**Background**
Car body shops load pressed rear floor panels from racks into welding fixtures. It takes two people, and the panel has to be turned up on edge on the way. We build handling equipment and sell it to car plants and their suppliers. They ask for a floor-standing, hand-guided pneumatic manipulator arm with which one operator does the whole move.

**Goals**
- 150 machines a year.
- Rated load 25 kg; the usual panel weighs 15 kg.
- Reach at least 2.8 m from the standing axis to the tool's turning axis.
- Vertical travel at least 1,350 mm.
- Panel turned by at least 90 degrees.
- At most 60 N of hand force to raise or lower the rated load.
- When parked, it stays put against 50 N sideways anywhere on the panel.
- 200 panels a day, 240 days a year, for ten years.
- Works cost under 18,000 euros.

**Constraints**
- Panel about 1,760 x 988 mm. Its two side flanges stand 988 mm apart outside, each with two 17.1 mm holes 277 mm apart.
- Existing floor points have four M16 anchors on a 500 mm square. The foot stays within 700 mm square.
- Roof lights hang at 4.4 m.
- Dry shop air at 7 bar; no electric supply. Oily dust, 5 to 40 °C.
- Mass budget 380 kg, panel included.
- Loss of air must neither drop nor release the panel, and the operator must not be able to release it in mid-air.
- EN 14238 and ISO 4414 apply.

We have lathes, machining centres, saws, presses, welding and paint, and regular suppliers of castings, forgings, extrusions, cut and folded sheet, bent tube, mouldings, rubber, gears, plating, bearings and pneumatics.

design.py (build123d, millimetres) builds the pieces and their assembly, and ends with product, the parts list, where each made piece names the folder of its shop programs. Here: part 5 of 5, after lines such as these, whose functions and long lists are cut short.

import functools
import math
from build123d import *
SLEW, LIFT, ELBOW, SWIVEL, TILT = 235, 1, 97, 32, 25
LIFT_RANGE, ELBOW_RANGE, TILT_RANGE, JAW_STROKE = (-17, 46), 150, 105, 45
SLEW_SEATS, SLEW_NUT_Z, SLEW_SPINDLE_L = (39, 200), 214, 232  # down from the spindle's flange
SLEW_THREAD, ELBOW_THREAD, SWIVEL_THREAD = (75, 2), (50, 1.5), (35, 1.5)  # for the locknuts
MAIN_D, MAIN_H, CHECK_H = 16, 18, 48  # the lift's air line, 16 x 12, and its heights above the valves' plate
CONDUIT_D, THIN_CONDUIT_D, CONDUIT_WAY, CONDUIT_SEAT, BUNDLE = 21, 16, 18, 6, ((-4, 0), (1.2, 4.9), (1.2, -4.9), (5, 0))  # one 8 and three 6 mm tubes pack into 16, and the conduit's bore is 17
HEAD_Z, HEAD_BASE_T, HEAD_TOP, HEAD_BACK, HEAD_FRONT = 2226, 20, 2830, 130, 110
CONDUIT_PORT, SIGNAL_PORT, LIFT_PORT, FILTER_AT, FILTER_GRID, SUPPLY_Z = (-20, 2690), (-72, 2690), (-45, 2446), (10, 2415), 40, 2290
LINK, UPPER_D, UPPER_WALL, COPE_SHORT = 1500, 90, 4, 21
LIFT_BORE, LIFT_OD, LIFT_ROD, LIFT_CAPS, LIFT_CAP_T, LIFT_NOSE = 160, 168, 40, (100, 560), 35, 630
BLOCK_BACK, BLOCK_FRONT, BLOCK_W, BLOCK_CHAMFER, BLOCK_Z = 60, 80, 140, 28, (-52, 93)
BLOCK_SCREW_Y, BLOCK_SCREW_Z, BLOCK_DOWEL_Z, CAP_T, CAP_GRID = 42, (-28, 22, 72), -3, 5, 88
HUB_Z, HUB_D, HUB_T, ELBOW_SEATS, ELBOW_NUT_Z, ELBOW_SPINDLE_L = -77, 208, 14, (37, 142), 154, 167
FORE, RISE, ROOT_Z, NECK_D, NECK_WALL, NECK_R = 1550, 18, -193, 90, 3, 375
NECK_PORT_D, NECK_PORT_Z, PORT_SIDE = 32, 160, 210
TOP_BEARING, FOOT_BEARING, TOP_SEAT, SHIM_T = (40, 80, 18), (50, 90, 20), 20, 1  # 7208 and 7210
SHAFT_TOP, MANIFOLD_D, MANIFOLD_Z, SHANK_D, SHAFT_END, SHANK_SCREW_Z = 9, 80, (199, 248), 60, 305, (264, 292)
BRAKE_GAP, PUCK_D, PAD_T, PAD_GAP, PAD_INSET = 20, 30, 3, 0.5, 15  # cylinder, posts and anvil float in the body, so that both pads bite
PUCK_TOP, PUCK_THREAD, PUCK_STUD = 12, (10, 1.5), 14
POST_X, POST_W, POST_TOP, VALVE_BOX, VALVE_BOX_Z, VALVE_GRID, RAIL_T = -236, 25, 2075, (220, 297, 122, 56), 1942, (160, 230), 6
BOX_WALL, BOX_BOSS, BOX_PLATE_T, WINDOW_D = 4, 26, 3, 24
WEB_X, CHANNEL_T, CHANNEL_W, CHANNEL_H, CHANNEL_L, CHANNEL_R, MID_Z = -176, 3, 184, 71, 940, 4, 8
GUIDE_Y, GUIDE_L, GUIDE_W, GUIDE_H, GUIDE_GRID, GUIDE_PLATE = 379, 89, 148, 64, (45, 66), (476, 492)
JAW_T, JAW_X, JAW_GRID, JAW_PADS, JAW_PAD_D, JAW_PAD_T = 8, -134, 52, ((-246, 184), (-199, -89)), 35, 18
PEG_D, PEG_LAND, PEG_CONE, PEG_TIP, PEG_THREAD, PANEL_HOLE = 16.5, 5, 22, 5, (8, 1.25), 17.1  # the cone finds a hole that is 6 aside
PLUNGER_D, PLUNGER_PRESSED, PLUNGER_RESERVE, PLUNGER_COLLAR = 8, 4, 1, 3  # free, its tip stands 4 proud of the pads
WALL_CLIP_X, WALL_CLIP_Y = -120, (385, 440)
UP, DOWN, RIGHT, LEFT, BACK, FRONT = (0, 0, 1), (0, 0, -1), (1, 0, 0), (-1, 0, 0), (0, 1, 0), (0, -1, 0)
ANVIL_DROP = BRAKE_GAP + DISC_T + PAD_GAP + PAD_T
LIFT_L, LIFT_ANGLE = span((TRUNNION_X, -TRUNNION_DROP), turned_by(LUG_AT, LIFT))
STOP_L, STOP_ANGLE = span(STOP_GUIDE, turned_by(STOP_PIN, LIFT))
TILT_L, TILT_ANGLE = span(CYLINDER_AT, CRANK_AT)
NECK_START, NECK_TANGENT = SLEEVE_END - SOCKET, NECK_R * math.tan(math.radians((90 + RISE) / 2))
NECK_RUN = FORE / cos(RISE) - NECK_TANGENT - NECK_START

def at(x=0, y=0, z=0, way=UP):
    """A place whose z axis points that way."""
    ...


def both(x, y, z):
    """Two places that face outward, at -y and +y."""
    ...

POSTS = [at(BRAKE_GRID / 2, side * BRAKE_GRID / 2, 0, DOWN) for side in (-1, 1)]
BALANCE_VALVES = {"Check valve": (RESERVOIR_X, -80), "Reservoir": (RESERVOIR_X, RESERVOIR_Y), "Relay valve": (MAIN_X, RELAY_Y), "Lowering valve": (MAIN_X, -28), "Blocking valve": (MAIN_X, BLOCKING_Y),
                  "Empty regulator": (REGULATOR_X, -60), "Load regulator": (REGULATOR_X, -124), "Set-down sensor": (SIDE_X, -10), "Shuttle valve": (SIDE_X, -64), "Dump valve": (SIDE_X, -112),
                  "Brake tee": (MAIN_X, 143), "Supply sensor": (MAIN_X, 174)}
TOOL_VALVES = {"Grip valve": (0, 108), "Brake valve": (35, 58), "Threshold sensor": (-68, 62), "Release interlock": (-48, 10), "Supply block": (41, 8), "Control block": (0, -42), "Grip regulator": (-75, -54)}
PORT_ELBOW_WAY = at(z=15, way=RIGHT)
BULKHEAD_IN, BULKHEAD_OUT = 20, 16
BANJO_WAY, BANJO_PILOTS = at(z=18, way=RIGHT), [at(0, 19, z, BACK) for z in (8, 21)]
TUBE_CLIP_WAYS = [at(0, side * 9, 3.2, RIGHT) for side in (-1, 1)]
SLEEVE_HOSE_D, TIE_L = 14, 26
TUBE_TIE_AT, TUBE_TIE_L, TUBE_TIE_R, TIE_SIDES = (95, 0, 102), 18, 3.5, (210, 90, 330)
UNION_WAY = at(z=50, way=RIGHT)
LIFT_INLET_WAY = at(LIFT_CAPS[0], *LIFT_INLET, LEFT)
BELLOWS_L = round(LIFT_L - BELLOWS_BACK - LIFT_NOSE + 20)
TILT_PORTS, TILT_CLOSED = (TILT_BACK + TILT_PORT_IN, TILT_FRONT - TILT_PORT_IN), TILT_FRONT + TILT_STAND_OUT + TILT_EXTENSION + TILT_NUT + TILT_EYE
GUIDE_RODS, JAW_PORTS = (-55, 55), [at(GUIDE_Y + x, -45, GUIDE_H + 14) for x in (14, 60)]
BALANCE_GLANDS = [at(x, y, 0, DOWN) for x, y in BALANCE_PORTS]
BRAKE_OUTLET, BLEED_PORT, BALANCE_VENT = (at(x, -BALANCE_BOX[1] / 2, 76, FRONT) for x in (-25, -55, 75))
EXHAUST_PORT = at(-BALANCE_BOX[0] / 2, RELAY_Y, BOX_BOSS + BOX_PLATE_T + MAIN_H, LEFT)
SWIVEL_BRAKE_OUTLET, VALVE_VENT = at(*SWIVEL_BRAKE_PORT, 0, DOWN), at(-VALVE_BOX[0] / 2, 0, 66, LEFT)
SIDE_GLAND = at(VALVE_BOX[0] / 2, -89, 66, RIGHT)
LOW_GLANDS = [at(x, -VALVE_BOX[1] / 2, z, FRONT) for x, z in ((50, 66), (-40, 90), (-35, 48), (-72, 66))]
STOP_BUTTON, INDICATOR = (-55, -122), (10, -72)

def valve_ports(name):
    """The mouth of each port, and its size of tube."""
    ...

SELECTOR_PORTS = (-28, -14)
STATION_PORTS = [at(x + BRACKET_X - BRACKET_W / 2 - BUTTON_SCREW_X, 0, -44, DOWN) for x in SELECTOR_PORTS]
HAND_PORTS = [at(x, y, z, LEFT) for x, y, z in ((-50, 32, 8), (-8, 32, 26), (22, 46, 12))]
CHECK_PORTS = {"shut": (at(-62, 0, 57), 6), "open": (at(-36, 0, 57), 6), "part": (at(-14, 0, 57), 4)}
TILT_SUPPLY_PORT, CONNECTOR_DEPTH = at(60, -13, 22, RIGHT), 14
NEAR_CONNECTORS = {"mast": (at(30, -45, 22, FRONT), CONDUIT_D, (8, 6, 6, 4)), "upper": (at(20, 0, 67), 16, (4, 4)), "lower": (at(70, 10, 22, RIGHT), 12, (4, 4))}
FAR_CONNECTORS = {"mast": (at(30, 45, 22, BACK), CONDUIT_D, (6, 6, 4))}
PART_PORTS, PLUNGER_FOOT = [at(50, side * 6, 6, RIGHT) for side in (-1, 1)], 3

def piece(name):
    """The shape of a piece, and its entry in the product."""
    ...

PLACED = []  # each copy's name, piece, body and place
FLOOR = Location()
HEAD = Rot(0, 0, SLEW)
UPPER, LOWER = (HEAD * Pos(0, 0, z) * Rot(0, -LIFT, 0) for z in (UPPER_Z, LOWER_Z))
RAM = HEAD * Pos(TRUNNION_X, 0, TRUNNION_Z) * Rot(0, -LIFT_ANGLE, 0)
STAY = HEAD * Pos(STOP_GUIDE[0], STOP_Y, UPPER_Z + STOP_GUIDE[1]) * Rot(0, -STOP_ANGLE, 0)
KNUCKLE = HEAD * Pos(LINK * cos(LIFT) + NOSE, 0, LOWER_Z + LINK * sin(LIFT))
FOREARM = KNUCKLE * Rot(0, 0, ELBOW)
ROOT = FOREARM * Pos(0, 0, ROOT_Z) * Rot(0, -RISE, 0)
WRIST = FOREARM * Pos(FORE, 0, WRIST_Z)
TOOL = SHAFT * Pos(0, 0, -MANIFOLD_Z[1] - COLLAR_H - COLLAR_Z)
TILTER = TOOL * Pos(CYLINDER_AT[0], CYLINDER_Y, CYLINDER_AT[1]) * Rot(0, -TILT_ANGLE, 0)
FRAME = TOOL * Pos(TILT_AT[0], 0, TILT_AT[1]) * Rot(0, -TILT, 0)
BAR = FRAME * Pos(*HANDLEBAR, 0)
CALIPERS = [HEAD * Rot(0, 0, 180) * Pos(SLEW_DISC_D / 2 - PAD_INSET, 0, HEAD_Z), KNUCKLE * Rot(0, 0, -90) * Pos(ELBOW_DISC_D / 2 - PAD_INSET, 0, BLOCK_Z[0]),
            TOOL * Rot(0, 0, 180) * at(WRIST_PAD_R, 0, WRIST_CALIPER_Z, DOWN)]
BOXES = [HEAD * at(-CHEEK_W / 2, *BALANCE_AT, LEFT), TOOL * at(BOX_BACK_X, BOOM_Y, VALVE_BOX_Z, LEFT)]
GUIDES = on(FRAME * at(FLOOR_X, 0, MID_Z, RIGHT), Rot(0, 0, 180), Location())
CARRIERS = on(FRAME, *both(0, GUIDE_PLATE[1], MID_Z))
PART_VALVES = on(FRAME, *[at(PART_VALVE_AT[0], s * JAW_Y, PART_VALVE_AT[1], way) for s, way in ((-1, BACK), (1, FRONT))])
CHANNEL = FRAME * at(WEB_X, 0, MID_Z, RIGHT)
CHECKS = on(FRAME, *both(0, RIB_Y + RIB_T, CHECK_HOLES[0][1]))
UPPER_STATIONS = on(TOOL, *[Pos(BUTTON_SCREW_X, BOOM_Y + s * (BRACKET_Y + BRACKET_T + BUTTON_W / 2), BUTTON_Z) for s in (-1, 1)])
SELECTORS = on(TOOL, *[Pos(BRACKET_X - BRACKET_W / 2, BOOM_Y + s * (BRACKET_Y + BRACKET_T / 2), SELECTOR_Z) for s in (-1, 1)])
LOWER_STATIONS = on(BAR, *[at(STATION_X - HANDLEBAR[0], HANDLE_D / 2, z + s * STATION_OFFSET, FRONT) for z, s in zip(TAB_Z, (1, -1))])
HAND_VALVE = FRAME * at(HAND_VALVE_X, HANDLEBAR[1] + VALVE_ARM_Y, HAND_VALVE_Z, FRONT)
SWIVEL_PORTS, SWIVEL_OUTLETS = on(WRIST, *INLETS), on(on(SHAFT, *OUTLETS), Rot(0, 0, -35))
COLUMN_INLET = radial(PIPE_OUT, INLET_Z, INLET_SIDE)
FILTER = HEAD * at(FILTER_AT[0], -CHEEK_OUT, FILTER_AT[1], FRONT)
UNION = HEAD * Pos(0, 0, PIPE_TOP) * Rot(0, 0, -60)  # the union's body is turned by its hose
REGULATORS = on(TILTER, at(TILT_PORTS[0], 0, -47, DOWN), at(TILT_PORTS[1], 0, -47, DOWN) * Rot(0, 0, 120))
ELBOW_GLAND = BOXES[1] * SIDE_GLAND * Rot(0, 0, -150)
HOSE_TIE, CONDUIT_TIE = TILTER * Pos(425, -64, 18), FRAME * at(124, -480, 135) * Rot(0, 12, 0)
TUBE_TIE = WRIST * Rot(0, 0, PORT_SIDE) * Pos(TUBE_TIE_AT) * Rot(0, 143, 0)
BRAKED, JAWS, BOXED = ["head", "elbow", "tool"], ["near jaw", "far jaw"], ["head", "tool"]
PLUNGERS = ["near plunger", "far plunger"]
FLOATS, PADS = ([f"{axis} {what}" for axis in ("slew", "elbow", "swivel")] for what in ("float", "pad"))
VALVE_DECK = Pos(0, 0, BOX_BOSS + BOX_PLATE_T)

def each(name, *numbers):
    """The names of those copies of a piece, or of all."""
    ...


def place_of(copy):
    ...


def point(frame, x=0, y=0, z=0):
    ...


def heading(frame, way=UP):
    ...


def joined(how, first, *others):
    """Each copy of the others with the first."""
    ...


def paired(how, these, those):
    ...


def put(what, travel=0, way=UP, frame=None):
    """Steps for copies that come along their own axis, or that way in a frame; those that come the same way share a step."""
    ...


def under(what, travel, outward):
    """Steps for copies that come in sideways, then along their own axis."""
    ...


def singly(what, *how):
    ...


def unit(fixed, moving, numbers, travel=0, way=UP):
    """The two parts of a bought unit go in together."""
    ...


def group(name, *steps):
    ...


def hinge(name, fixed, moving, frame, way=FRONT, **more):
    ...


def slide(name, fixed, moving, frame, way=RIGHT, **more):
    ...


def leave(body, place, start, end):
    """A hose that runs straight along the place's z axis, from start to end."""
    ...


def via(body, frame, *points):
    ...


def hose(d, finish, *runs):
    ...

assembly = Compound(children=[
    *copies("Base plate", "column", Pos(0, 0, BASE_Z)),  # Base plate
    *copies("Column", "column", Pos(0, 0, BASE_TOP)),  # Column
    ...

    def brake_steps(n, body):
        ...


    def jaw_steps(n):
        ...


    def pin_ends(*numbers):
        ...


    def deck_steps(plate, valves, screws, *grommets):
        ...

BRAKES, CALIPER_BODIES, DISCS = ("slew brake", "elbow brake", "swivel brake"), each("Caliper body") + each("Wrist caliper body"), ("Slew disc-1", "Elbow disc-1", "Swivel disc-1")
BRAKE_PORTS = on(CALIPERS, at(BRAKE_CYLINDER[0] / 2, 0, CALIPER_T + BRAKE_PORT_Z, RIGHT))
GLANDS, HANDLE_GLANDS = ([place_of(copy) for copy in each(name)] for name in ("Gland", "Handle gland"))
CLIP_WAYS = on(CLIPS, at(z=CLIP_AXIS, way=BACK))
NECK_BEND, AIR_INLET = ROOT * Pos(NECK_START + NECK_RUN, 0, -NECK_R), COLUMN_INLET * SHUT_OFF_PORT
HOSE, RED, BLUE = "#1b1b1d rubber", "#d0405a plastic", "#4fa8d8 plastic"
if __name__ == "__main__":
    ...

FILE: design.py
    def arm_tube(k):
        """From the conduit's end down the elbow spindle, along the forearm and into the swivel."""
        a, b = ((-4, -4), (-4, 4), (4, -4), (4, 4))[k]
        side = WRIST * Rot(0, 0, PORT_SIDE)
        tied = leave("forearm", TUBE_TIE * Rot(0, 0, TIE_SIDES[k - 1]) * Pos(TUBE_TIE_R), -TUBE_TIE_L / 2, TUBE_TIE_L / 2) if k else []
        bow = (((90, 8, 126), (138, 8, 64), (170, 8, -18)), ((142, -8, 35), (168, -8, -42)), ((138, 10, 25), (168, 14, -66)), ((136, -10, 15), (168, -14, -90)))[k]
        return hose(8 if k == 0 else 6, RED if k == 0 else BLUE, leave("forearm", FOREARM * Rot(0, 0, 45) * Pos(*BUNDLE[k]), BLOCK_Z[1] + CAP_T + CONDUIT_SEAT, BLOCK_Z[1] - 3), leave("forearm", FOREARM * Pos(a, b), 0, -135),
                    leave("forearm", ROOT * at(0, b, a, RIGHT), 55, NECK_START + NECK_RUN), *[leave("forearm", NECK_BEND * Rot(0, turn, 0) * at(0, b, NECK_R + a, RIGHT), 0, 1)[:1] for turn in (36, 72, 90 + RISE)],
                    leave("forearm", side * Pos(NECK_D / 2 - 2, -b, NECK_PORT_Z) * Rot(0, 116, 0) * Pos(a), -5, 5),
                    tied, via("forearm", side, *bow), leave("forearm", SWIVEL_PORTS[k], 40, 4))

    def tool_tube(k, *points):
        """From the swivel's outlet round the collar to the gland in the tool plate."""
        start = leave("tool", SWIVEL_OUTLETS[k] * PORT_ELBOW_WAY, 8, 21) if k < 2 else leave("tool", SWIVEL_OUTLETS[k], 4, 23)
        return hose(8 if k == 0 else 6, RED if k == 0 else BLUE, start, via("tool", TOOL, *points), leave("tool", GLANDS[2] * Rot(0, 0, 225) * Pos(*BUNDLE[k]), -14, CONDUIT_SEAT))

    def tilt_hose(k, *runs):
        """An 8 mm tube, and the sleeve that guards it between its two fittings."""
        tube = hose(8, BLUE, leave("tilt barrel", REGULATORS[k] * BANJO_WAY, 18, 44), *runs, leave("frame", HAND_VALVE * HAND_PORTS[k], 10, -8))
        return tube, {"d": SLEEVE_HOSE_D, "finish": HOSE, "through": tube["through"][1:-1]}

    def in_tie(k):
        return leave("tilt barrel", HOSE_TIE * Pos(k * SLEEVE_HOSE_D), -TIE_L / 2, TIE_L / 2)

    def tilt_pilot(k, *points):
        """The pressure in one hose opens the other end's check."""
        return hose(4, HOSE, leave("tilt barrel", REGULATORS[0] * BANJO_PILOTS[k], -8, 1), via("tilt barrel", TILTER, *points), leave("tilt barrel", REGULATORS[1] * BANJO_PILOTS[1 - k], 1, -8))

    def jaw_hose(side, k):
        return hose(6, HOSE, leave("frame", CHECKS[side] * CHECK_PORTS[("open", "shut")[k]][0], -8, 10), via("frame", FRAME, (-30 - 22 * k, (2 * side - 1) * (340 + 50 * k), 68)), leave("frame", GUIDES[side] * JAW_PORTS[k], 2, -8))

    def in_clips(k, *ys):
        """Through the clips on the channel's wall, in this order."""
        return [station for y in ys for station in leave("frame", CHANNEL * at(y, CHANNEL_W / 2, WALL_CLIP_X - WEB_X, BACK) * TUBE_CLIP_WAYS[k], *((-6, 6) if ys[-1] > ys[0] else (6, -6)))]

    def part_bow(side, k):
        """From a part valve to the channel, with slack for the jaw's stroke."""
        s = 2 * side - 1
        bow = (((-125, 504, 170), (-95, 498, 149), (-99, 482, 115)), ((-144, 508, 148), (-130, 484, 179), (-144, 467, 170), (-149, 469, 133)))[k]
        return [*leave(JAWS[side], PART_VALVES[side] * PART_PORTS[k ^ side], -8, 1), *via("frame", FRAME, *[(x, s * y, z) for x, y, z in bow])]

    def backward(stations):
        return [[body, p, way and [-v for v in way]] for body, p, way in stations[::-1]]

    def part_tube(side):
        s = 2 * side - 1
        return hose(4, HOSE, part_bow(side, 0), in_clips(0, s * WALL_CLIP_Y[1], s * WALL_CLIP_Y[0]), via("frame", FRAME, (-62, s * 305, 104)), leave("frame", CHECKS[side] * CHECK_PORTS["part"][0], 4, -8))

    def box_tubes(box, valves, *rows):
        """Tubes inside a box: from, to, and points between. An end is a valve and its port, or a place, its size of tube and the stretch of its z axis that the tube lies on."""
        def end(what, *where):
            (place, d), stretch = (valve_ports(what)[where[0]], (-8, 0)) if isinstance(what, str) else ((what, where[0]), where[1:])
            return d, leave(BOXED[box], BOXES[box] * (VALVE_DECK * Pos(*valves[what]) * place if isinstance(what, str) else place), *stretch)
        tubes = [(end(*a), end(*b), points) for a, b, *points in rows]
        assert all(a[0] == b[0] for a, b, _ in tubes)
        return [hose(d, RED if d > 6 else BLUE, a, via(BOXED[box], BOXES[box], *points), backward(b)) for (d, a), (_, b), points in tubes]

    def in_floor(place, d, k=None):
        return (place, d, -8, -BOX_BOSS - BOX_PLATE_T) if k is None else (place * Pos(*BUNDLE[k]), d, CONDUIT_SEAT, -BOX_BOSS - BOX_PLATE_T)

    def in_wall(place, d, k=None):
        return (place, d, -8, -BULKHEAD_IN) if k is None else (place * Pos(*BUNDLE[k]), d, CONDUIT_SEAT, -10)

    def in_lid(where, d, x=0, y=0):
        return at(where[0] + x, where[1] + y, sum(VALVE_BOX[2:])), d, -16, -18

    def selector_tube(side, k):
        """Supply or signal, between a station and the selector under it."""
        return hose(4, HOSE, leave("tool", UPPER_STATIONS[side] * STATION_PORTS[k], -8, 6), leave("tool", SELECTORS[side] * both(SELECTOR_PORTS[k], 15, 0)[side], 4, -8))

    def in_hood(side, name):
        return leave("frame", CHECKS[side] * (NEAR_CONNECTORS, FAR_CONNECTORS)[side][name][0], -6, 2)

    (CONDUIT, LIFT_OUTLET, INLET, ELBOW_BRAKE_OUTLET), (NEAR_HANDLE, FAR_HANDLE, ARM, FAR_MAST), NEAR_MAST = BALANCE_GLANDS, LOW_GLANDS, SIDE_GLAND
    product = {
        "name": "Pneumatic column manipulator with a tilting clamp tool for a car floor panel",
        "yearly": 150,
        "pieces": {name: piece(name)[1] for _, name, _, _ in PLACED},
        "bodies": {body: [copy for copy, _, owner, _ in PLACED if owner == body] for _, _, body, _ in PLACED},
        "joins": [  # every screw goes in with medium threadlocker, every plug with thread sealant
            *joined("weld", "Column", "Base plate", "Gusset", "Standpipe", each("Column flange", 1)), *joined("weld", "Base plate", "Gusset"), *joined("weld", "Pipe bridge", "Column", "Standpipe"), *joined("weld", "Slew housing", each("Column flange", 2)),
            *joined("weld", "Head base", "Head cheek", "Filter cheek", "Head back", "Head front"), *joined("weld", "Head cheek", "Head back", "Head front", "Stop web", each("Jack block", 3, 4)), *joined("weld", "Stop bracket", "Stop web"),
            *joined("weld", "Filter cheek", "Head back", "Head front", each("Jack block", 1, 2)),
            *joined("weld", "Upper tube", "Head boss", "Elbow boss", "Cylinder lug", "Stop ear"),
            *paired("weld", each("Link eye"), each("Lower bar")), *joined("weld", "Link tie", "Lower bar"), *joined("weld", "Link yoke", "Lower bar", "Yoke cap", "Link nose"), *joined("weld", "Nose boss", "Link nose"),
            *joined("weld", "Elbow back", "Elbow cheek", "Stop lug"), *joined("weld", "Stop lug", "Buffer seat"),
            *joined("weld", "Stub", "Hub", "Root cone"), *joined("weld", "Root sleeve", "Root cone", "Gooseneck"), *joined("weld", "Gooseneck", "Neck flange"),
            *joined("weld", "Tool plate", "Tool collar", "Tool clevis"), *joined("weld", "Mast", "Mast pad", "Plumb block", "Hanger plate", "Foot lug"), *joined("weld", "Hinge boss", "Foot lug"),
            *joined("weld", "Cross tube", "Boom", "Handle", "Button bracket"), *joined("weld", "Box post", "Post foot", "Box rail"),
            *joined("weld", "Frame channel", "Frame ear", "Frame rib", "Bar post", "Rest arm"), *joined("weld", "Frame ear", "Crank pin"),
            *joined("weld", "Support tube", each("Frame rib", 1), "Bar post", "End plate"), *joined("weld", "End plate", "Valve arm"), *joined("weld", "Handlebar", "Station tab"),
            *joined("press", "Slew housing", "Slew cup", "Slew seal"), *joined("press", "Slew spindle", each("Slew cone", 1)),
            *joined("press", "Elbow block", "Elbow cup", "Elbow seal"), *joined("press", "Elbow spindle", each("Elbow cone", 1)),
            *paired("press", each("Pivot outer ring"), each("Head boss", 1, 1) + each("Elbow boss", 1, 1) + each("Link eye") + each("Nose boss", 1, 1) + each("Lift barrel", 1, 1)),
            *joined("press", "Swivel housing", "Top outer ring", "Foot outer ring"), *joined("press", "Swivel shaft", "Foot inner ring"),
            *joined("press", "Hinge boss", "Hinge bush"), *joined("press", "Stub", "Stub plug"), *joined("press", "Gooseneck", "Grommet"), *joined("press", "Boom", "Boom plug"), *joined("press", "Handlebar", "Grip"),
            *joined("press", "Stop rod", "Stop buffer"), *joined("press", "Stop guide", "Guide bush"), *paired("press", each("Jaw pad"), each("Jaw peg")),
            *joined("press", "Balance plate", each("Plate grommet", 1, 2, 3, 4)), *joined("press", "Valve plate", each("Plate grommet", 5)),
            *joined("glue", "Elbow block", "Block dowel"),  # retaining compound
            *paired("glue", each("Handle sleeve"), each("Handle")), *paired("glue", each("Brake pad"), each("Caliper anvil") + each("Brake puck")),
            *joined("clamp", "Boom", "Boom seat", "Boom cap"), *joined("clamp", "Handlebar", "Bar seat", "Bar cap"), *joined("clamp", "Mast", "Mast clamp", "Boom saddle"),
        ],

        "joints": [  # slew, elbow and swivel are moved by hand and parked by their brakes
            hinge("slew", "column", "head", HEAD * Pos(0, 0, HEAD_Z), UP, holds_by="hand"),
            hinge("lift", "head", "upper link", UPPER, range=[end - LIFT for end in LIFT_RANGE]),
            hinge("lower pivot", "head", "lower link", LOWER),
            hinge("knuckle pivot", "upper link", "elbow", UPPER * Pos(LINK)),
            hinge("trunnion", "head", "lift barrel", RAM),
            slide("lift stroke", "lift barrel", "lift rod", RAM * Pos(LIFT_NOSE)),
            hinge("guide pivot", "head", "stop guide", STAY),
            slide("stop stroke", "stop guide", "stop rod", STAY),
            hinge("elbow", "elbow", "forearm", KNUCKLE, UP, range=[-ELBOW_RANGE - ELBOW, ELBOW_RANGE - ELBOW], holds_by="hand"),
            hinge("swivel", "forearm", "tool", WRIST, UP, holds_by="hand"),
            hinge("tilt", "tool", "frame", FRAME, range=[0, TILT_RANGE]),
            hinge("clevis", "tool", "tilt barrel", TILTER),
            slide("tilt stroke", "tilt barrel", "tilt rod", TILTER * Pos(TILT_PORTS[1])),
            *[slide(jaw, "frame", jaw, guide * Pos(GUIDE_Y + GUIDE_L, 0, GUIDE_H / 2), range=[0, JAW_STROKE]) for jaw, guide in zip(JAWS, GUIDES)],  # from the panel; with none there, they shut JAW_RESERVE further
            *[slide(plunger, jaw, plunger, place * Pos(0, 0, PLUNGER_FOOT), UP, range=[0, PLUNGER_PRESSED], after={jaw: JAW_STROKE}, holds_by="load") for plunger, jaw, place in zip(PLUNGERS, JAWS, PART_VALVES)],
            *[slide(floating, fixed, floating, caliper * POSTS[0], DOWN, range=[0, PAD_GAP]) for fixed, floating, caliper in zip(BRAKED, FLOATS, CALIPERS)],
            *[slide(brake, floating, pad, caliper, DOWN, range=[0, 2 * PAD_GAP], after={floating: PAD_GAP}) for brake, floating, pad, caliper in zip(BRAKES, FLOATS, PADS, CALIPERS)],
        ],
        "loops": [{"between": bodies, "at": point(frame), "axis": heading(frame, FRONT)} for bodies, frame in (
            (["lower link", "elbow"], LOWER * Pos(LINK)), (["lift rod", "upper link"], RAM * Pos(LIFT_L)), (["stop rod", "upper link"], STAY * Pos(STOP_L)), (["tilt rod", "frame"], TILTER * Pos(TILT_L)))],
        "stops": [
            *[{"joint": "lift", "at": end - LIFT, "between": [buffer, "Stop guide-1"]} for end, buffer in zip(LIFT_RANGE, each("Stop buffer"))],
            *[{"joint": "elbow", "at": side * ELBOW_RANGE - ELBOW, "between": ["Elbow stop-1", buffer]} for side, buffer in zip((-1, 1), each("Elbow buffer"))],
            *[{"joint": floating, "at": 0, "between": [barrel, body]} for floating, barrel, body in zip(FLOATS, each("Brake barrel"), CALIPER_BODIES)],
            *[{"joint": floating, "at": PAD_GAP, "between": [pad, disc]} for floating, pad, disc in zip(FLOATS, each("Brake pad"), DISCS)],
        ],
        "springs": [
            *[{"copy": copy, "from": [BRAKED[k // 2], point(place_of(copy))], "to": [FLOATS[k // 2], point(place_of(copy), z=ANVIL_DROP)]} for k, copy in enumerate(each("Return spring"))],
            {"copy": "Bellows-1", "from": ["lift barrel", point(RAM, LIFT_NOSE - 20)], "to": ["lift rod", point(RAM, LIFT_NOSE - 20 + BELLOWS_L)]},
        ],
        "drives": [  # rated at 6.3 bar, peak at 7; the lift with the links level, where its lever and its load are greatest; the tilt pulling, at its shortest lever; the jaws at their regulator's 2 and 2.2 bar; the brakes by their springs
            {"joint": "lift", "by": ["Lift barrel-1", "Lift rod-1"], "rated": 3180, "peak": 3530, "speed": 20},
            {"joint": "tilt", "by": ["Tilt barrel-1", "Tilt rod-1"], "rated": 240, "peak": 270, "speed": 30},
            *[{"joint": jaw, "by": each("Jaw barrel", n) + each("Jaw slide", n), "rated": 330, "peak": 360, "speed": 80} for n, jaw in enumerate(JAWS, 1)],
            *[{"joint": brake, "by": each("Brake barrel", n) + each("Brake piston", n), "rated": 1900, "peak": 1900, "speed": 20} for n, brake in enumerate(BRAKES, 1)],
        ],
        "tools": [{"on": "Frame channel-1", "at": point(FRAME, JAW_PADS[1][0], 0, MID_Z), "payload_kg": 25}],
        "carries": [{"on": each("Jaw peg"), "newtons": 250}],
        # The machine has no electrics; its one supply is shop air at 7 bar, 730 l/min at full lifting speed. The lift balances at 5.0 bar empty, 5.4 with the panel and 5.8 at most with 25 kg.
        # Main rail: lockable shut-off valve, standpipe and rotary union (G3/8, 12 mm); from the filter-regulator on G1/2 and 16 mm, to check valve and reservoir in the balance box.
        # Lift: the relay valve follows the higher of the empty and the load regulator, and feeds the cylinder through the lowering and blocking valves. Its exhaust is piped out to the silencer.
        # Four tubes run through the conduit, elbow spindle, forearm and swivel: tool rail (red, 8 mm), load signal, set-down signal and brake release (blue, 6 mm).
        # Grip: with the jaws open, both buttons of a pair shut them; the lower two are in series. The jaws clamp the panel at 2 bar, and piloted checks keep the grip if the air fails.
        # Load: the near jaw's grip pressure passes both part valves, which only a panel that is home on its pegs presses, and opens the threshold sensor.
        #   That feeds the indicator and, through the interlock, the load regulator, whose outlet sets the set-down sensor's memory to "loaded". An empty or missed grip leaves the arm balanced for the empty tool.
        # The lowering valve is held open by the load signal or by the memory's "empty", so no push on the empty arm, at any speed, can shut it.
        # Release: only while both buttons are held does the interlock cut the load signal; nothing is stored, and letting go brings the load's balance back.
        #   The lowering valve then bleeds the cylinder through its throttle. A hanging panel keeps the pressure up and sinks at 80 mm/s. The memory goes to "empty" only at 0.6 bar UNDER the empty balance,
        #   when something bears the panel and 200 N of the tool too, 350 N in all. That opens the lowering valve again and, if the buttons are still held, the jaws.
        # Tilt: the hand valve, open to exhaust in the centre, works the cylinder through the flow regulators, whose piloted checks hold it if a hose or the air fails. Its air comes down the near side of the mast.
        # Brakes: springs put them on and shut the lift's blocking valve; only pressure frees them. It must pass the stop button, the brake valve and the supply sensor in turn, and the brake valve opens
        #   only while both selectors send it pressure. So the stop button, a selector or any tube of this chain that comes off holds all four axes. The stop also vents buttons and hand valve; the grip stays.
        # Loss of air: the supply sensor taps the inlet ahead of the check valve. Under 6 bar it vents the release line beside the blocking valve, while the reservoir still holds the balance:
        #   lift, slew and elbow lock at once, and the swivel as the tool rail falls.
        # Service: the shut-off valve vents the inlet; the dump valve, which only the inlet's pressure keeps shut, then empties reservoir and tool rail. The bleed valve lets the arm down on to its buffer,
        #   and the checks have hand overrides.
        "cables": [
            hose(12, HOSE, via("column", FLOOR, (-680, 700, 1275), (-630, 620, 985), (-510, 520, 775), (-375, 430, 730), (-245, 330, 830), (-205, 230, 1215), (-140, 160, 1550)), leave("column", AIR_INLET, 40, 4)),
            hose(12, HOSE, leave("head", UNION * UNION_WAY, 20, 42), via("head", HEAD, (42, -119, SUPPLY_Z), (96, -168, 2301), (145, -169, 2371)), leave("head", FILTER * at(z=35, way=RIGHT), 85, 35)),
            hose(MAIN_D, HOSE, leave("head", FILTER * at(z=35, way=LEFT), 35, 50), leave("head", BOXES[0] * INLET, 20, 4)),
            hose(MAIN_D, HOSE, leave("head", BOXES[0] * LIFT_OUTLET, 4, 20), via("head", HEAD, (-16, -28, 2444), (24, -12, 2389), (-22, -57, 2327), (-80, -101, 2415), (-30, -81, 2467)),  # a full loop takes up the barrel's swing
                 leave("lift barrel", RAM * LIFT_INLET_WAY, 26, 4)),
            hose(6, HOSE, leave("head", BOXES[0] * BRAKE_OUTLET, 4, 18), via("head", HEAD, (-202, -55, 2328), (-265, -37, 2329), (-275, -10, 2304)), leave(FLOATS[0], BRAKE_PORTS[0], 18, 0)),
            hose(CONDUIT_D, HOSE, leave("head", GLANDS[0], CONDUIT_SEAT, 32), via("head", HEAD, (46, -60, 2687)), via("upper link", UPPER, (160, 4, -114), (289, 76, -71), (428, 13, -66)),  # it snakes, and is straight only at full lift
                 leave("upper link", CLIP_WAYS[0], 16, -16), leave("upper link", CLIP_WAYS[1], 16, -16), via("upper link", UPPER, (1296, 61, -34), (1390, 63, 26)), via("elbow", KNUCKLE, (-153, 25, 217), (-51, 8, 223)), leave("elbow", GLANDS[1], 32, CONDUIT_SEAT)),
            hose(6, HOSE, leave("head", BOXES[0] * ELBOW_BRAKE_OUTLET, 4, 20), via("head", HEAD, (40, -71, 2663)), via("upper link", UPPER, (171, 0, -125), (300, 75, -85), (558, 32, -47), (891, 32, -43), (1128, 34, -43), (1221, 47, -54), (1300, 80, -44), (1392, 76, 34)),
                 via("elbow", KNUCKLE, (-150, 44, 212), (-70, 28, 184), (-30, -40, 150), (-5, -130, 102), (0, -216, 52)), leave(FLOATS[1], BRAKE_PORTS[1], 20, 0)),
            *[arm_tube(k) for k in range(4)],
            tool_tube(0, (64, 16, 1926), (36, 70, 1911), (-4, 76, 1931)), tool_tube(1, (34, 81, 1913), (-16, 104, 1912), (-35, 108, 1933)),
            tool_tube(2, (-23, 103, 1931), (-51, 84, 1950)), tool_tube(3, (-60, 74, 1973)),
            hose(6, BLUE, leave("tool", BOXES[1] * SWIVEL_BRAKE_OUTLET, 4, 16), leave(FLOATS[2], BRAKE_PORTS[2], 16, 0)),
            hose(CONDUIT_D, HOSE, leave("tool", GLANDS[2], CONDUIT_SEAT, 31), via("tool", TOOL, (-128, 114, 1699), (-195, 128, 1640), (-276, 121, 1664)), leave("tool", GLANDS[3], 31, CONDUIT_SEAT)),
            hose(CONDUIT_D, HOSE, leave("tool", ELBOW_GLAND * at(z=24, way=RIGHT), 22, 81), via("tool", TOOL, (-222, -64, 1732), (-127, -67, 1709), (-32, -64, 1665)), leave("tool", CLIP_WAYS[2], 16, -16),
                 via("tool", TOOL, (14, -48, 1350), (27, -58, 1137), (82, -65, 978)), via("frame", FRAME, (55, -58, 10), (40, -128, -52)), backward(in_hood(0, "mast"))),
            hose(THIN_CONDUIT_D, HOSE, leave("tool", HANDLE_GLANDS[0], CONDUIT_SEAT, 31), leave("tool", CLIP_WAYS[4], -14, 14), via("tool", TOOL, (-511, -3, 1690), (-510, -70, 1683)), leave("tool", HANDLE_GLANDS[2], 31, CONDUIT_SEAT)),
            hose(THIN_CONDUIT_D, HOSE, leave("tool", HANDLE_GLANDS[1], CONDUIT_SEAT, 31), via("tool", TOOL, (-328, 150, 1638), (-342, 240, 1647), (-423, 265, 1664)), leave("tool", HANDLE_GLANDS[3], 31, CONDUIT_SEAT)),
            hose(CONDUIT_D, HOSE, leave("tool", GLANDS[4], CONDUIT_SEAT, 31), via("tool", TOOL, (-289, 149, 1630), (-216, 136, 1590), (-87, 100, 1596), (6, 58, 1500)), leave("tool", CLIP_WAYS[3], -60, 16),
                 via("tool", TOOL, (74, 65, 988)), via("frame", FRAME, (55, 58, 10), (41, 128, -52)), backward(in_hood(1, "mast"))),
            hose(THIN_CONDUIT_D, HOSE, in_hood(0, "upper"), via("frame", FRAME, (25, -332, 27), (61, -440, 25)), leave("frame", CONDUIT_TIE, -TIE_L / 2, TIE_L / 2),
                 via("frame", FRAME, (144, -478, 254), (101, -465, 301), (25, -480, 323)), leave("frame", LOWER_STATIONS[0], -20, 10)),
            hose(12, HOSE, in_hood(0, "lower"), via("frame", FRAME, (126, -241, 49), (82, -340, -29), (10, -450, -60)), leave("frame", LOWER_STATIONS[1], -30, 10)),
            hose(8, HOSE, leave("frame", CHECKS[0] * TILT_SUPPLY_PORT, -8, 8), via("frame", FRAME, (112, -240, 57), (119, -379, 52), (145, -494, 52)), leave("frame", HAND_VALVE * HAND_PORTS[2], 10, -8)),
            *tilt_hose(0, via("tilt barrel", TILTER, (260, -1, -106), (376, -45, -73)), in_tie(0), via("tool", TOOL, (121, -87, 1010), (157, -123, 877)), via("frame", FRAME, (75, -230, 6), (57, -381, 53), (67, -506, 56))),
            *tilt_hose(1, via("tilt barrel", TILTER, (444, -65, -47)), in_tie(1), via("tool", TOOL, (95, -128, 1000), (183, -125, 880)), via("frame", FRAME, (91, -230, 5), (73, -380, 69), (82, -515, 79))),
            tilt_pilot(0, (96, -37, -54), (150, -26, -56), (230, -8, -56), (330, 4, -53)), tilt_pilot(1, (107, -48, -61), (202, -20, -54), (422, 1, -55)),
            *[jaw_hose(side, k) for side in (0, 1) for k in (0, 1)], *[selector_tube(side, k) for side in (0, 1) for k in (0, 1)],
            part_tube(0), hose(4, HOSE, part_bow(0, 1), in_clips(1, *sorted(s * y for s in (-1, 1) for y in WALL_CLIP_Y)), backward(part_bow(1, 1))), part_tube(1),
            *box_tubes(0, BALANCE_VALVES,
                       (in_wall(INLET, MAIN_D), ("Check valve", "in")),
                       (("Check valve", "out"), ("Reservoir", "in")),
                       (("Reservoir", "relay"), ("Relay valve", "in")),
                       (("Relay valve", "out"), ("Lowering valve", "in")),
                       (("Lowering valve", "out"), ("Blocking valve", "in")),
                       (("Blocking valve", "out"), in_floor(LIFT_OUTLET, MAIN_D)),
                       (("Relay valve", "exhaust"), in_wall(EXHAUST_PORT, MAIN_D)),
                       (("Blocking valve", "bleed"), in_wall(BLEED_PORT, 6), (-64, -129, 112), (-53, -148, 98)),
                       (("Check valve", "sensor"), ("Supply sensor", "sense"), (83, -125, 83), (71, -89, 96), (26, 1, 89), (-16, 146, 90)),
                       (("Check valve", "dump"), ("Dump valve", "pilot"), (46, -135, 62), (20, -165, 95), (-50, -150, 108), (-90, -122, 95)),
                       (("Reservoir", "dump"), ("Dump valve", "in"), (4, 59, 93), (-28, -17, 90), (-71, -90, 94)),
                       (("Reservoir", "empty"), ("Empty regulator", "in"), (15, 87, 95), (17, 0, 101), (32, -49, 111), (33, -62, 109)),
                       (("Reservoir", "tool"), in_floor(CONDUIT, 8, 0), (4, 121, 101), (-80, 123, 89)),
                       (in_floor(CONDUIT, 6, 1), ("Load regulator", "in"), (-59, 79, 92), (-30, -19, 111), (0, -95, 113), (20, -124, 114)),
                       (("Load regulator", "out"), ("Shuttle valve", "load"), (-14, -138, 97), (-69, -83, 85)),
                       (("Load regulator", "tap"), ("Set-down sensor", "load"), (21, -93, 101), (-41, -61, 90), (-91, -40, 81)),
                       (("Empty regulator", "out"), ("Shuttle valve", "empty"), (-22, -76, 109), (-77, -64, 93)),
                       (("Shuttle valve", "out"), ("Relay valve", "pilot"), (-97, -44, 83), (-77, 14, 94), (-45, 43, 101)),
                       (("Reservoir", "sensor"), ("Set-down sensor", "in"), (3, 85, 86), (-60, 22, 88)),
                       (("Empty regulator", "tap"), ("Set-down sensor", "empty"), (26, -37, 96), (-55, -11, 90)),
                       (("Blocking valve", "tap"), ("Set-down sensor", "lift"), (-31, -92, 93), (-45, -70, 85)),
                       (("Set-down sensor", "pilot"), ("Lowering valve", "pilot"), (-81, -15, 87), (-45, -18, 98)),
                       (("Set-down sensor", "signal"), in_floor(CONDUIT, 6, 2), (-94, 22, 86), (-72, 105, 73)),
                       (in_floor(CONDUIT, 6, 3), ("Supply sensor", "in"), (-55, 122, 85), (-28, 160, 95)),
                       (("Supply sensor", "out"), ("Brake tee", "in"), (-52, 167, 90), (-26, 150, 88)),
                       (("Brake tee", "slew"), in_wall(BRAKE_OUTLET, 6), (-47, 107, 91), (-51, 50, 73), (-37, -103, 95), (-25, -156, 79)),
                       (("Brake tee", "elbow"), in_floor(ELBOW_BRAKE_OUTLET, 6), (-51, 136, 86), (-24, 117, 76)),
                       (("Brake tee", "lift"), ("Blocking valve", "pilot"), (-32, 125, 95), (-30, 22, 90), (-48, -70, 98))),
            *box_tubes(1, TOOL_VALVES,
                       (in_wall(ARM, 8, 0), ("Supply block", "in"), (-38, -86, 54), (3, -60, 78), (20, -22, 95)),
                       (("Supply block", "stop"), in_lid(STOP_BUTTON, 8, 5, 3), (9, -20, 98), (-5, -64, 112), (-29, -98, 124)),
                       (in_lid(STOP_BUTTON, 8, -5, 3), ("Control block", "in"), (-51, -106, 128), (-8, -52, 92)),
                       (("Control block", "near handle"), in_wall(NEAR_HANDLE, 4, 0), (27, -60, 82), (42, -110, 69)),
                       (("Control block", "far handle"), in_wall(FAR_HANDLE, 4, 2), (-26, -69, 83), (-29, -85, 85), (-35, -110, 85)),
                       (("Control block", "near mast"), in_wall(NEAR_MAST, 8, 0), (10, -84, 119), (53, -118, 70)),
                       (("Control block", "brake"), ("Brake valve", "in"), (-17, -32, 127), (24, 21, 118)),
                       (in_wall(NEAR_HANDLE, 4, 1), ("Release interlock", "near"), (38, -91, 110), (16, -49, 122), (-3, -19, 108)),
                       (in_wall(FAR_HANDLE, 4, 0), ("Release interlock", "far"), (-51, -107, 111), (-80, -11, 111)),
                       (in_wall(NEAR_MAST, 4, 2), ("Release interlock", "lower"), (43, -77, 125), (39, -52, 142), (21, -18, 121)),
                       (in_wall(ARM, 6, 2), ("Release interlock", "down"), (-41, -87, 44), (-46, -70, 70), (-44, -38, 96)),
                       (("Release interlock", "grip"), ("Grip valve", "grip"), (-55, 47, 94), (-52, 74, 96)),
                       (("Release interlock", "release"), ("Grip valve", "release"), (20, 47, 141), (24, 64, 141)),
                       (("Supply block", "grip"), ("Grip regulator", "in"), (27, -19, 103), (-2, -45, 115), (-23, -58, 113)),
                       (("Grip regulator", "out"), ("Grip valve", "in"), (-84, -40, 125), (-49, 25, 129), (-8, 77, 124)),
                       (("Grip valve", "near shut"), in_wall(NEAR_MAST, 6, 1), (38, 90, 107), (53, 16, 114), (66, -57, 101)),
                       (("Grip valve", "near open"), in_wall(NEAR_MAST, 6, 3), (48, 72, 105), (51, 18, 105), (63, -38, 86)),
                       (("Grip valve", "far shut"), in_wall(FAR_MAST, 6, 1), (-31, 99, 110), (-47, 6, 110), (-54, -83, 110)),
                       (("Grip valve", "far open"), in_wall(FAR_MAST, 6, 3), (-7, 109, 99), (-29, 43, 89), (-56, -22, 91), (-50, -83, 85)),
                       (in_wall(FAR_MAST, 4, 2), ("Threshold sensor", "sense"), (-59, -57, 168), (-55, 12, 166), (-51, 63, 161)),
                       (("Supply block", "load"), ("Threshold sensor", "in"), (46, 21, 96), (5, 44, 100), (-32, 64, 97)),
                       (("Threshold sensor", "load"), ("Release interlock", "load in"), (-84, 55, 102), (-83, 36, 100)),
                       (("Release interlock", "load out"), in_wall(ARM, 6, 1), (-80, -20, 110), (-59, -71, 108)),
                       (("Threshold sensor", "indicator"), in_lid(INDICATOR, 4), (-41, 25, 99), (-33, 8, 107), (-14, -27, 122), (-6, -44, 131)),
                       (("Grip valve", "state"), ("Release interlock", "state"), (-56, 100, 105), (-50, 30, 108)),
                       (in_wall(NEAR_HANDLE, 4, 3), ("Brake valve", "near"), (69, -88, 121), (75, -33, 135), (77, 13, 122)),
                       (in_wall(FAR_HANDLE, 4, 1), ("Brake valve", "far"), (-35, -109, 95), (-19, -35, 98), (-7, 25, 98)),
                       (("Brake valve", "swivel"), in_floor(SWIVEL_BRAKE_OUTLET, 6), (71, 66, 95), (68, 2, 98)),
                       (("Brake valve", "arm"), in_wall(ARM, 6, 3), (13, 45, 136), (-4, 1, 156), (-7, -75, 128))),
        ],
        "order": [
            *put("Anchor"), *put(each("Nut M16", 1, 2, 3, 4), 95),
            *group("column", put("Base plate"), put("Column", 30), put("Gusset", 30, (1, 1, 0)), [{"put": ["Standpipe-1"], "path": [heading(COLUMN_INLET, (0, 0, -42)), [0, 0, 160]]}], put("Pipe bridge", 300), put(each("Column flange", 1), 280)),
            *put("@column", 80, UP, FLOOR), *put("Washer M16", 60), *put(each("Nut M16", 5, 6, 7, 8), 60), *put("Shut-off valve", 20), *put("Hose fitting", 20),
            *group("slew bearing", put("Slew housing"), put(each("Column flange", 2), 50, DOWN), put("Slew cup", 70), put(each("Slew cone", 1), 70), put(each("Slew seal", 1), 25),  # a sleeve through the lower cup backs the tight cone
                   put("Slew spindle", 250), put(each("Slew cone", 2), 70), put("Slew spacer", 45), put(each("Slew seal", 2), 40), put("Slew locknut", 30)),
            *put("@slew bearing", 290, UP, FLOOR), *put("Flange bolt", 220), *under(each("Nut M16", *range(9, 17)), 30, 300), *put("Slew disc", 60), *put(each("Disc screw", *range(1, 7)), 40),
            *group("head", put("Head base"), put(["Head cheek-1", "Filter cheek-1"], 30, BACK), put(["Head back-1", "Head front-1"], 30, BACK), put("Jack block", 30), put("Stop web", 20, BACK), put("Stop bracket", 20, DOWN)),
            *put("@head", 45, UP, FLOOR), *put("Head screw", 45), *unit("Union stem", "Union body", [1], 25),
            *group("slew brake", brake_steps(1, "Caliper body-1")), *put("@slew brake", 80, RIGHT, CALIPERS[0]), *put(each("Caliper bolt", 1, 2), 120),
            *put("Pin plate", 30, BACK), *put("Washer M10", 15), *put("Safety washer", 15), *put("Plate lock screw", 35), *put("Jack screw", 50), *put("Jack set screw", 30),
            *group("balance valves", deck_steps("Balance plate", BALANCE_VALVES, range(1, 25), 1, 2, 3, 4)),
            *group("balance box", put("Balance box"), put(["Gland-1", *each("Hose bulkhead"), "Tube bulkhead-2"], 30), put("@balance valves", 110, UP, BOXES[0]), put(["Tube bulkhead-1", "Silencer-1", "Bleed valve-1", "Breather-1"], 30)),
            *put("@balance box", 60, UP, BOXES[0]), *put(each("Box screw", 1, 2, 3, 4), 115), *put("Balance lid", 40), *put(each("Lid screw", 1, 2, 3, 4), 45),
            *group("stop guide", put("Stop guide"), put("Guide bush", 40)), *put("@stop guide", 90, BACK, STAY), *put(each("Pin washer", 15), 12), *put("Guide screw", 20),
            *group("stop rod", put("Stop rod"), put(each("Stop nut", 5), 60, DOWN), put("Rod end", 40, RIGHT), singly([*each("Stop nut", 2, 1), "Buffer washer-1", "Stop buffer-1"], 440, DOWN)),
            *put("@stop rod", 300, RIGHT, STAY), *put(each("Stop buffer", 2), 92), *singly(["Buffer washer-2", *each("Stop nut", 3, 4)], 66),
            *group("lift cylinder", unit("Lift barrel", "Lift rod", [1]), unit("Pivot outer ring", "Pivot inner ring", (9, 10), 30), put("Bellows", 380), put("Lift eye", 60, RIGHT), put("Cylinder guard", 40, DOWN), put("Guard screw", 20)),
            *put("@lift cylinder", 420, UP, FLOOR), *put(each("Short spacer", 11, 12), 400, UP, FLOOR), *put("Trunnion pin", 270, DOWN), *put("Keeper", 20), *put("Keeper screw", 30), *put(each("Pin screw", 18, 19), 35),
            *put("Filter regulator", 20), *put("Filter screw", 30),
            *group("lower link", put(each("Lower bar", 1)), put("Link tie", 30), put(each("Lower bar", 2), 30, BACK, LOWER), put("Link eye", 30, LEFT), put("Link yoke", 30, RIGHT, LOWER), put("Yoke cap", 20),
                   put("Link nose", 30, RIGHT), put("Nose boss", 60, RIGHT, LOWER), unit("Pivot outer ring", "Pivot inner ring", (5, 6, 7, 8), 30)),
            *put("@lower link", 300, UP, FLOOR), *put(each("Short spacer", 3, 4), 250, UP, FLOOR), *put(each("Head pin", 2), 290, DOWN), *pin_ends(3, 4),
            *group("upper link", put("Upper tube"), put("Head boss", 60, LEFT, UPPER), put("Elbow boss", 60, RIGHT, UPPER), put("Cylinder lug", 30, DOWN, UPPER), put("Stop ear", 40, BACK, UPPER),
                   unit("Pivot outer ring", "Pivot inner ring", (1, 2, 3, 4), 30), put(each("Conduit clip", 1, 2), 20), put(each("Clip screw", 1, 2), 45)),
            *put("@upper link", 320, UP, FLOOR), *put(each("Short spacer", 1, 2), 100, UP, FLOOR), *put(each("Head pin", 1), 290, DOWN), *pin_ends(1, 2),
            *put("Lug pin", 80, DOWN), *put(each("Short spacer", 7, 8), 15), *pin_ends(5, 6),
            *put("Shoulder screw", 85),
            *group("elbow fork", put("Elbow back"), put("Elbow cheek", 30, LEFT), put("Stop lug", 30, FRONT), put("Buffer seat", 30, DOWN), put("Elbow buffer", 20), put("Buffer screw", 20)),
            *group("elbow block", put("Elbow block"), put("Elbow cup", 70), put(each("Elbow cone", 1), 70), put(each("Elbow seal", 1), 25), put("Block dowel", 25, DOWN)),
            # On the bench, a draw bar through stub and spindle pulls the lower cone home, by a sleeve that passes the empty upper cup and bears on the inner ring alone. The upper cone slides on.
            *group("forearm", put("Stub"), put("Hub", 20), put("Root cone", 60), put("Root sleeve", 30), put("Gooseneck", 60, RIGHT), put("Neck flange", 20, DOWN), put("Grommet", 25),
                   put("Elbow spindle", 25, DOWN), put("Spindle screw", 40), put("Elbow disc", 185), put("Hub screw", 30), put("Elbow stop", 30),
                   put("@elbow block", 170, UP, FLOOR), put(each("Elbow cone", 2), 70), put("Elbow spacer", 45), put(each("Elbow seal", 2), 45), put("Elbow locknut", 30), put(each("Plug screw", 1), 15), put("Stub plug", 25),
                   put("Elbow cap", 20), put("Cap screw", 20), put(each("Gland", 2), 20), put("@elbow fork", 110, LEFT, KNUCKLE), put("Block screw", 45)),
            *put("@forearm", 120, RIGHT, KNUCKLE), *put(each("Short spacer", 5, 6), 80, UP, FLOOR), *put(each("Short spacer", 9, 10), 80, LEFT, KNUCKLE), *put("Elbow pin", 160, DOWN), *pin_ends(7, 8, 9, 10),
            *group("elbow brake", brake_steps(2, "Caliper body-2")), *put("@elbow brake", 80, RIGHT, CALIPERS[1]), *put(each("Caliper bolt", 3, 4), 120),
            *group("swivel", put("Swivel shaft"), put(["Rail plug-1", *each("Passage plug")], 90), unit("Foot outer ring", "Foot inner ring", [1], 200), singly(each("Swivel seal")[::-1], 170), put("Swivel housing", 200), put("Swivel shim", 60, DOWN),
                   unit("Top outer ring", "Top inner ring", [1], 50), put("Swivel locknut", 30), put(each("Plug screw", 2, 3), 15), put(["Supply fitting-1", *each("Port fitting", 1, 2, 3)], 20)),
            *put("@swivel", 30, DOWN, FLOOR), *put("Wrist screw", 65), *put("Swivel disc", 130), *put(each("Disc screw", *range(7, 13)), 25), *put([*each("Port fitting", 4, 5), "Supply elbow-1", "Port elbow-1"], 20),
            *group("tool fork", put("Tool plate"), put("Tool collar", 20), put("Tool clevis", 20, DOWN, FLOOR), put(each("Gland", 3), 20)), *put("@tool fork", 75, DOWN, FLOOR), *put("Collar screw", 40),
            *group("swivel brake", brake_steps(3, "Wrist caliper body-1"), put(each("Caliper side", 1), 20), put("Caliper foot", 20, BACK, TOOL), put(each("Caliper side", 2), 20, DOWN), put("Side screw", 25)),
            *put("@swivel brake", 110, LEFT, TOOL), *put("Foot screw", 35),
            *group("mast", put("Mast"), put("Mast pad", 20), put("Plumb block", 20, BACK), put("Hanger plate", 20, DOWN), put("Foot lug", 130, FRONT), put("Hinge boss", 100), put("Hinge bush", 40),
                   put("Plumb nut", 20), put("Plumb bolt", 50), put(each("Conduit clip", 3, 4), 20), put(each("Clip screw", 3, 4), 45), put("Hinge bracket", 20), put("Hanger screw", 35)),
            *put("@mast", 140, DOWN, FLOOR), *put("Mast pin", 125), *pin_ends(11, 12),
            *group("frame", put("Frame channel"), put(["Frame ear-1", "Frame ear-2", "Frame rib-1", "Frame rib-2", "Bar post-1", "Rest arm-1"], 90, RIGHT), put("Crank pin", 25), put("Support tube", 200, FRONT, FRAME), put("End plate", 20), put("Valve arm", 20, DOWN),
                   singly("Bar seat", 30, FRONT), put("Seat screw", 22), put("Locator", 20), put("Locator screw", 25), put("Tube clip", 15), put("Tube clip screw", 20),
                   put("Rest pad", 20), put(each("Wide washer", 1), 15), put("Rest screw", 45), put(["Grip check-1", "Far grip check-1"], 20), put("Check screw", 30), unit("Jaw barrel", "Jaw slide", (1, 2), 150, RIGHT), put("Barrel screw", 25),
                   *[group(f"carrier {n}", put(each("Jaw carrier", n)), put(each("Plug screw", 2 * n + 2, 2 * n + 3), 15)) + put(f"@carrier {n}", 20, UP, CARRIERS[n - 1]) for n in (1, 2)], put("Carrier screw", 45)),
            *put("@frame", 120, LEFT, FRAME), *put("Tilt pin", 135), *pin_ends(13, 14),
            {**unit("Tilt barrel", "Tilt rod", [1], 110, FRONT)[0], "turn": {"at": point(TILTER, TILT_L), "axis": heading(TILTER, FRONT), "angle": 8}},
            *put("Cylinder pin", 105), *put("Small washer", 15), *put(each("Pin screw", 15, 16, 17), 35), *put("Flow regulator", 20),
            *group("handlebar", put("Handlebar"), put("Station tab", 20, BACK, BAR), put("Grip", 190, DOWN), put("Lower station", 20), put("Tab screw", 25), put("Guarded button", 25)),
            *put("@handlebar", 200, RIGHT, BAR), *singly("Bar cap", 30, BACK), *put("Bar screw", 45),
            *put("Hand valve", 20), *put(each("Valve screw", 39, 40), 20),
            *put(["Boom saddle-1", "Mast clamp-1"], 20), *put("Clamp screw", 90), *put(each("Boom seat", 1, 2), 30, FRONT), *put(each("Saddle screw", 1, 2, 3, 4), 30),
            *group("boom", put("Cross tube"), put("Boom", 40, RIGHT), put("Button bracket", 40, RIGHT), put("Handle", 80, RIGHT), [{"put": [f"Handle sleeve-{n}"], "along": f"Handle-{n}"} for n in (1, 2)], put("Boom plug", 25),
                   put("Boom clip", 20), put(each("Clip screw", 5), 45), put("Upper station", 20, LEFT), put("Station screw", 30), put("Push button", 25), put("Button plate", 15), put("Cover screw", 20),
                   put(each("Handle gland", 3, 4), 20), put("Selector", 20, LEFT), put("Selector screw", 45)),
            *put("@boom", 60, BACK, TOOL), *put(each("Boom cap", 1, 2), 40, BACK), *put(each("Boom screw", 1, 2, 3, 4), 55),
            *group("tool valves", deck_steps("Valve plate", TOOL_VALVES, range(25, 39), 5)),
            *group("valve box", put("Post foot"), put("Box post", 20), put("Box rail", 20), put(each("Boom seat", 3), 20, FRONT), put(each("Saddle screw", 5, 6), 400), put("Valve box", 20),
                   put([*each("Gland", 4, 5), *each("Handle gland", 1, 2), "Tube bulkhead-3", "Elbow gland-1", "Breather-2"], 22),
                   put("@tool valves", 120, UP, BOXES[1]), put(each("Box screw", 5, 6, 7, 8), 135), put("Valve lid", 20), put(each("Lid screw", 5, 6, 7, 8), 75), put(["Stop button-1", "Grip indicator-1"], 25)),
            *put("@valve box", 30, UP, FLOOR), *put(each("Boom cap", 3), 40, BACK), *put(each("Boom screw", 5, 6), 55),
            *put("Floor panel", 60, LEFT, FRAME),
            *[step for n, jaw in enumerate(JAWS, 1) for step in group(jaw, jaw_steps(n)) + put("@" + jaw, 50, UP, CARRIERS[n - 1])],
            *put(each("Wide washer", *range(2, 10)), 15), *put("Jaw screw", 35), *put("Hose tie", 30), *put("Conduit tie", 30), *put("Tube tie", 20),
        ],
        "show": [
            {"move": {"lift": 22}, "seconds": 1.2}, {"move": {"tilt": TILT_RANGE}, "seconds": 1.5}, {"move": {"slew": 50, "elbow": -45, "swivel": -80, "lift": 32}, "seconds": 2},
            {"move": {"slew": 0, "elbow": 0, "swivel": 0, "tilt": 0, "lift": 22}, "seconds": 2}, {"move": {"lift": 0}, "seconds": 1}, {"move": dict.fromkeys(JAWS, JAW_STROKE) | dict.fromkeys(PLUNGERS, PLUNGER_PRESSED), "seconds": 0.6},
        ],
        "stands": False,
        "mounted": each("Anchor"),
        "spec": {
            "grams": 380000,
            "flows": [{"of": "air", "bar": 7, "in": point(AIR_INLET, z=22), "out": point(UNION * UNION_WAY, z=34), "bore": 8},
                      {"of": "air", "bar": 7, "in": point(SWIVEL_PORTS[0], z=18), "out": point(SWIVEL_OUTLETS[0] * PORT_ELBOW_WAY, z=16), "bore": 2}],
        },
    }
    product["pieces"]["Floor panel"]["prop"] = True
    for name, (d, pitch), start, end in (("Brake puck", PUCK_THREAD, -PUCK_TOP - PUCK_STUD, -PUCK_TOP - 3.5), ("Slew spindle", SLEW_THREAD, SLEW_NUT_Z - 2, SLEW_SPINDLE_L), ("Elbow spindle", ELBOW_THREAD, ELBOW_NUT_Z - 2, ELBOW_SPINDLE_L),
                                         ("Swivel shaft", SWIVEL_THREAD, SHAFT_TOP, TOP_SEAT + 1), ("Jaw peg", PEG_THREAD, 3, JAW_T)):
        product["pieces"][name]["threads"] = [{"male": True, "d": d, "pitch": pitch, "from": [0, 0, -end], "to": [0, 0, -start]}]
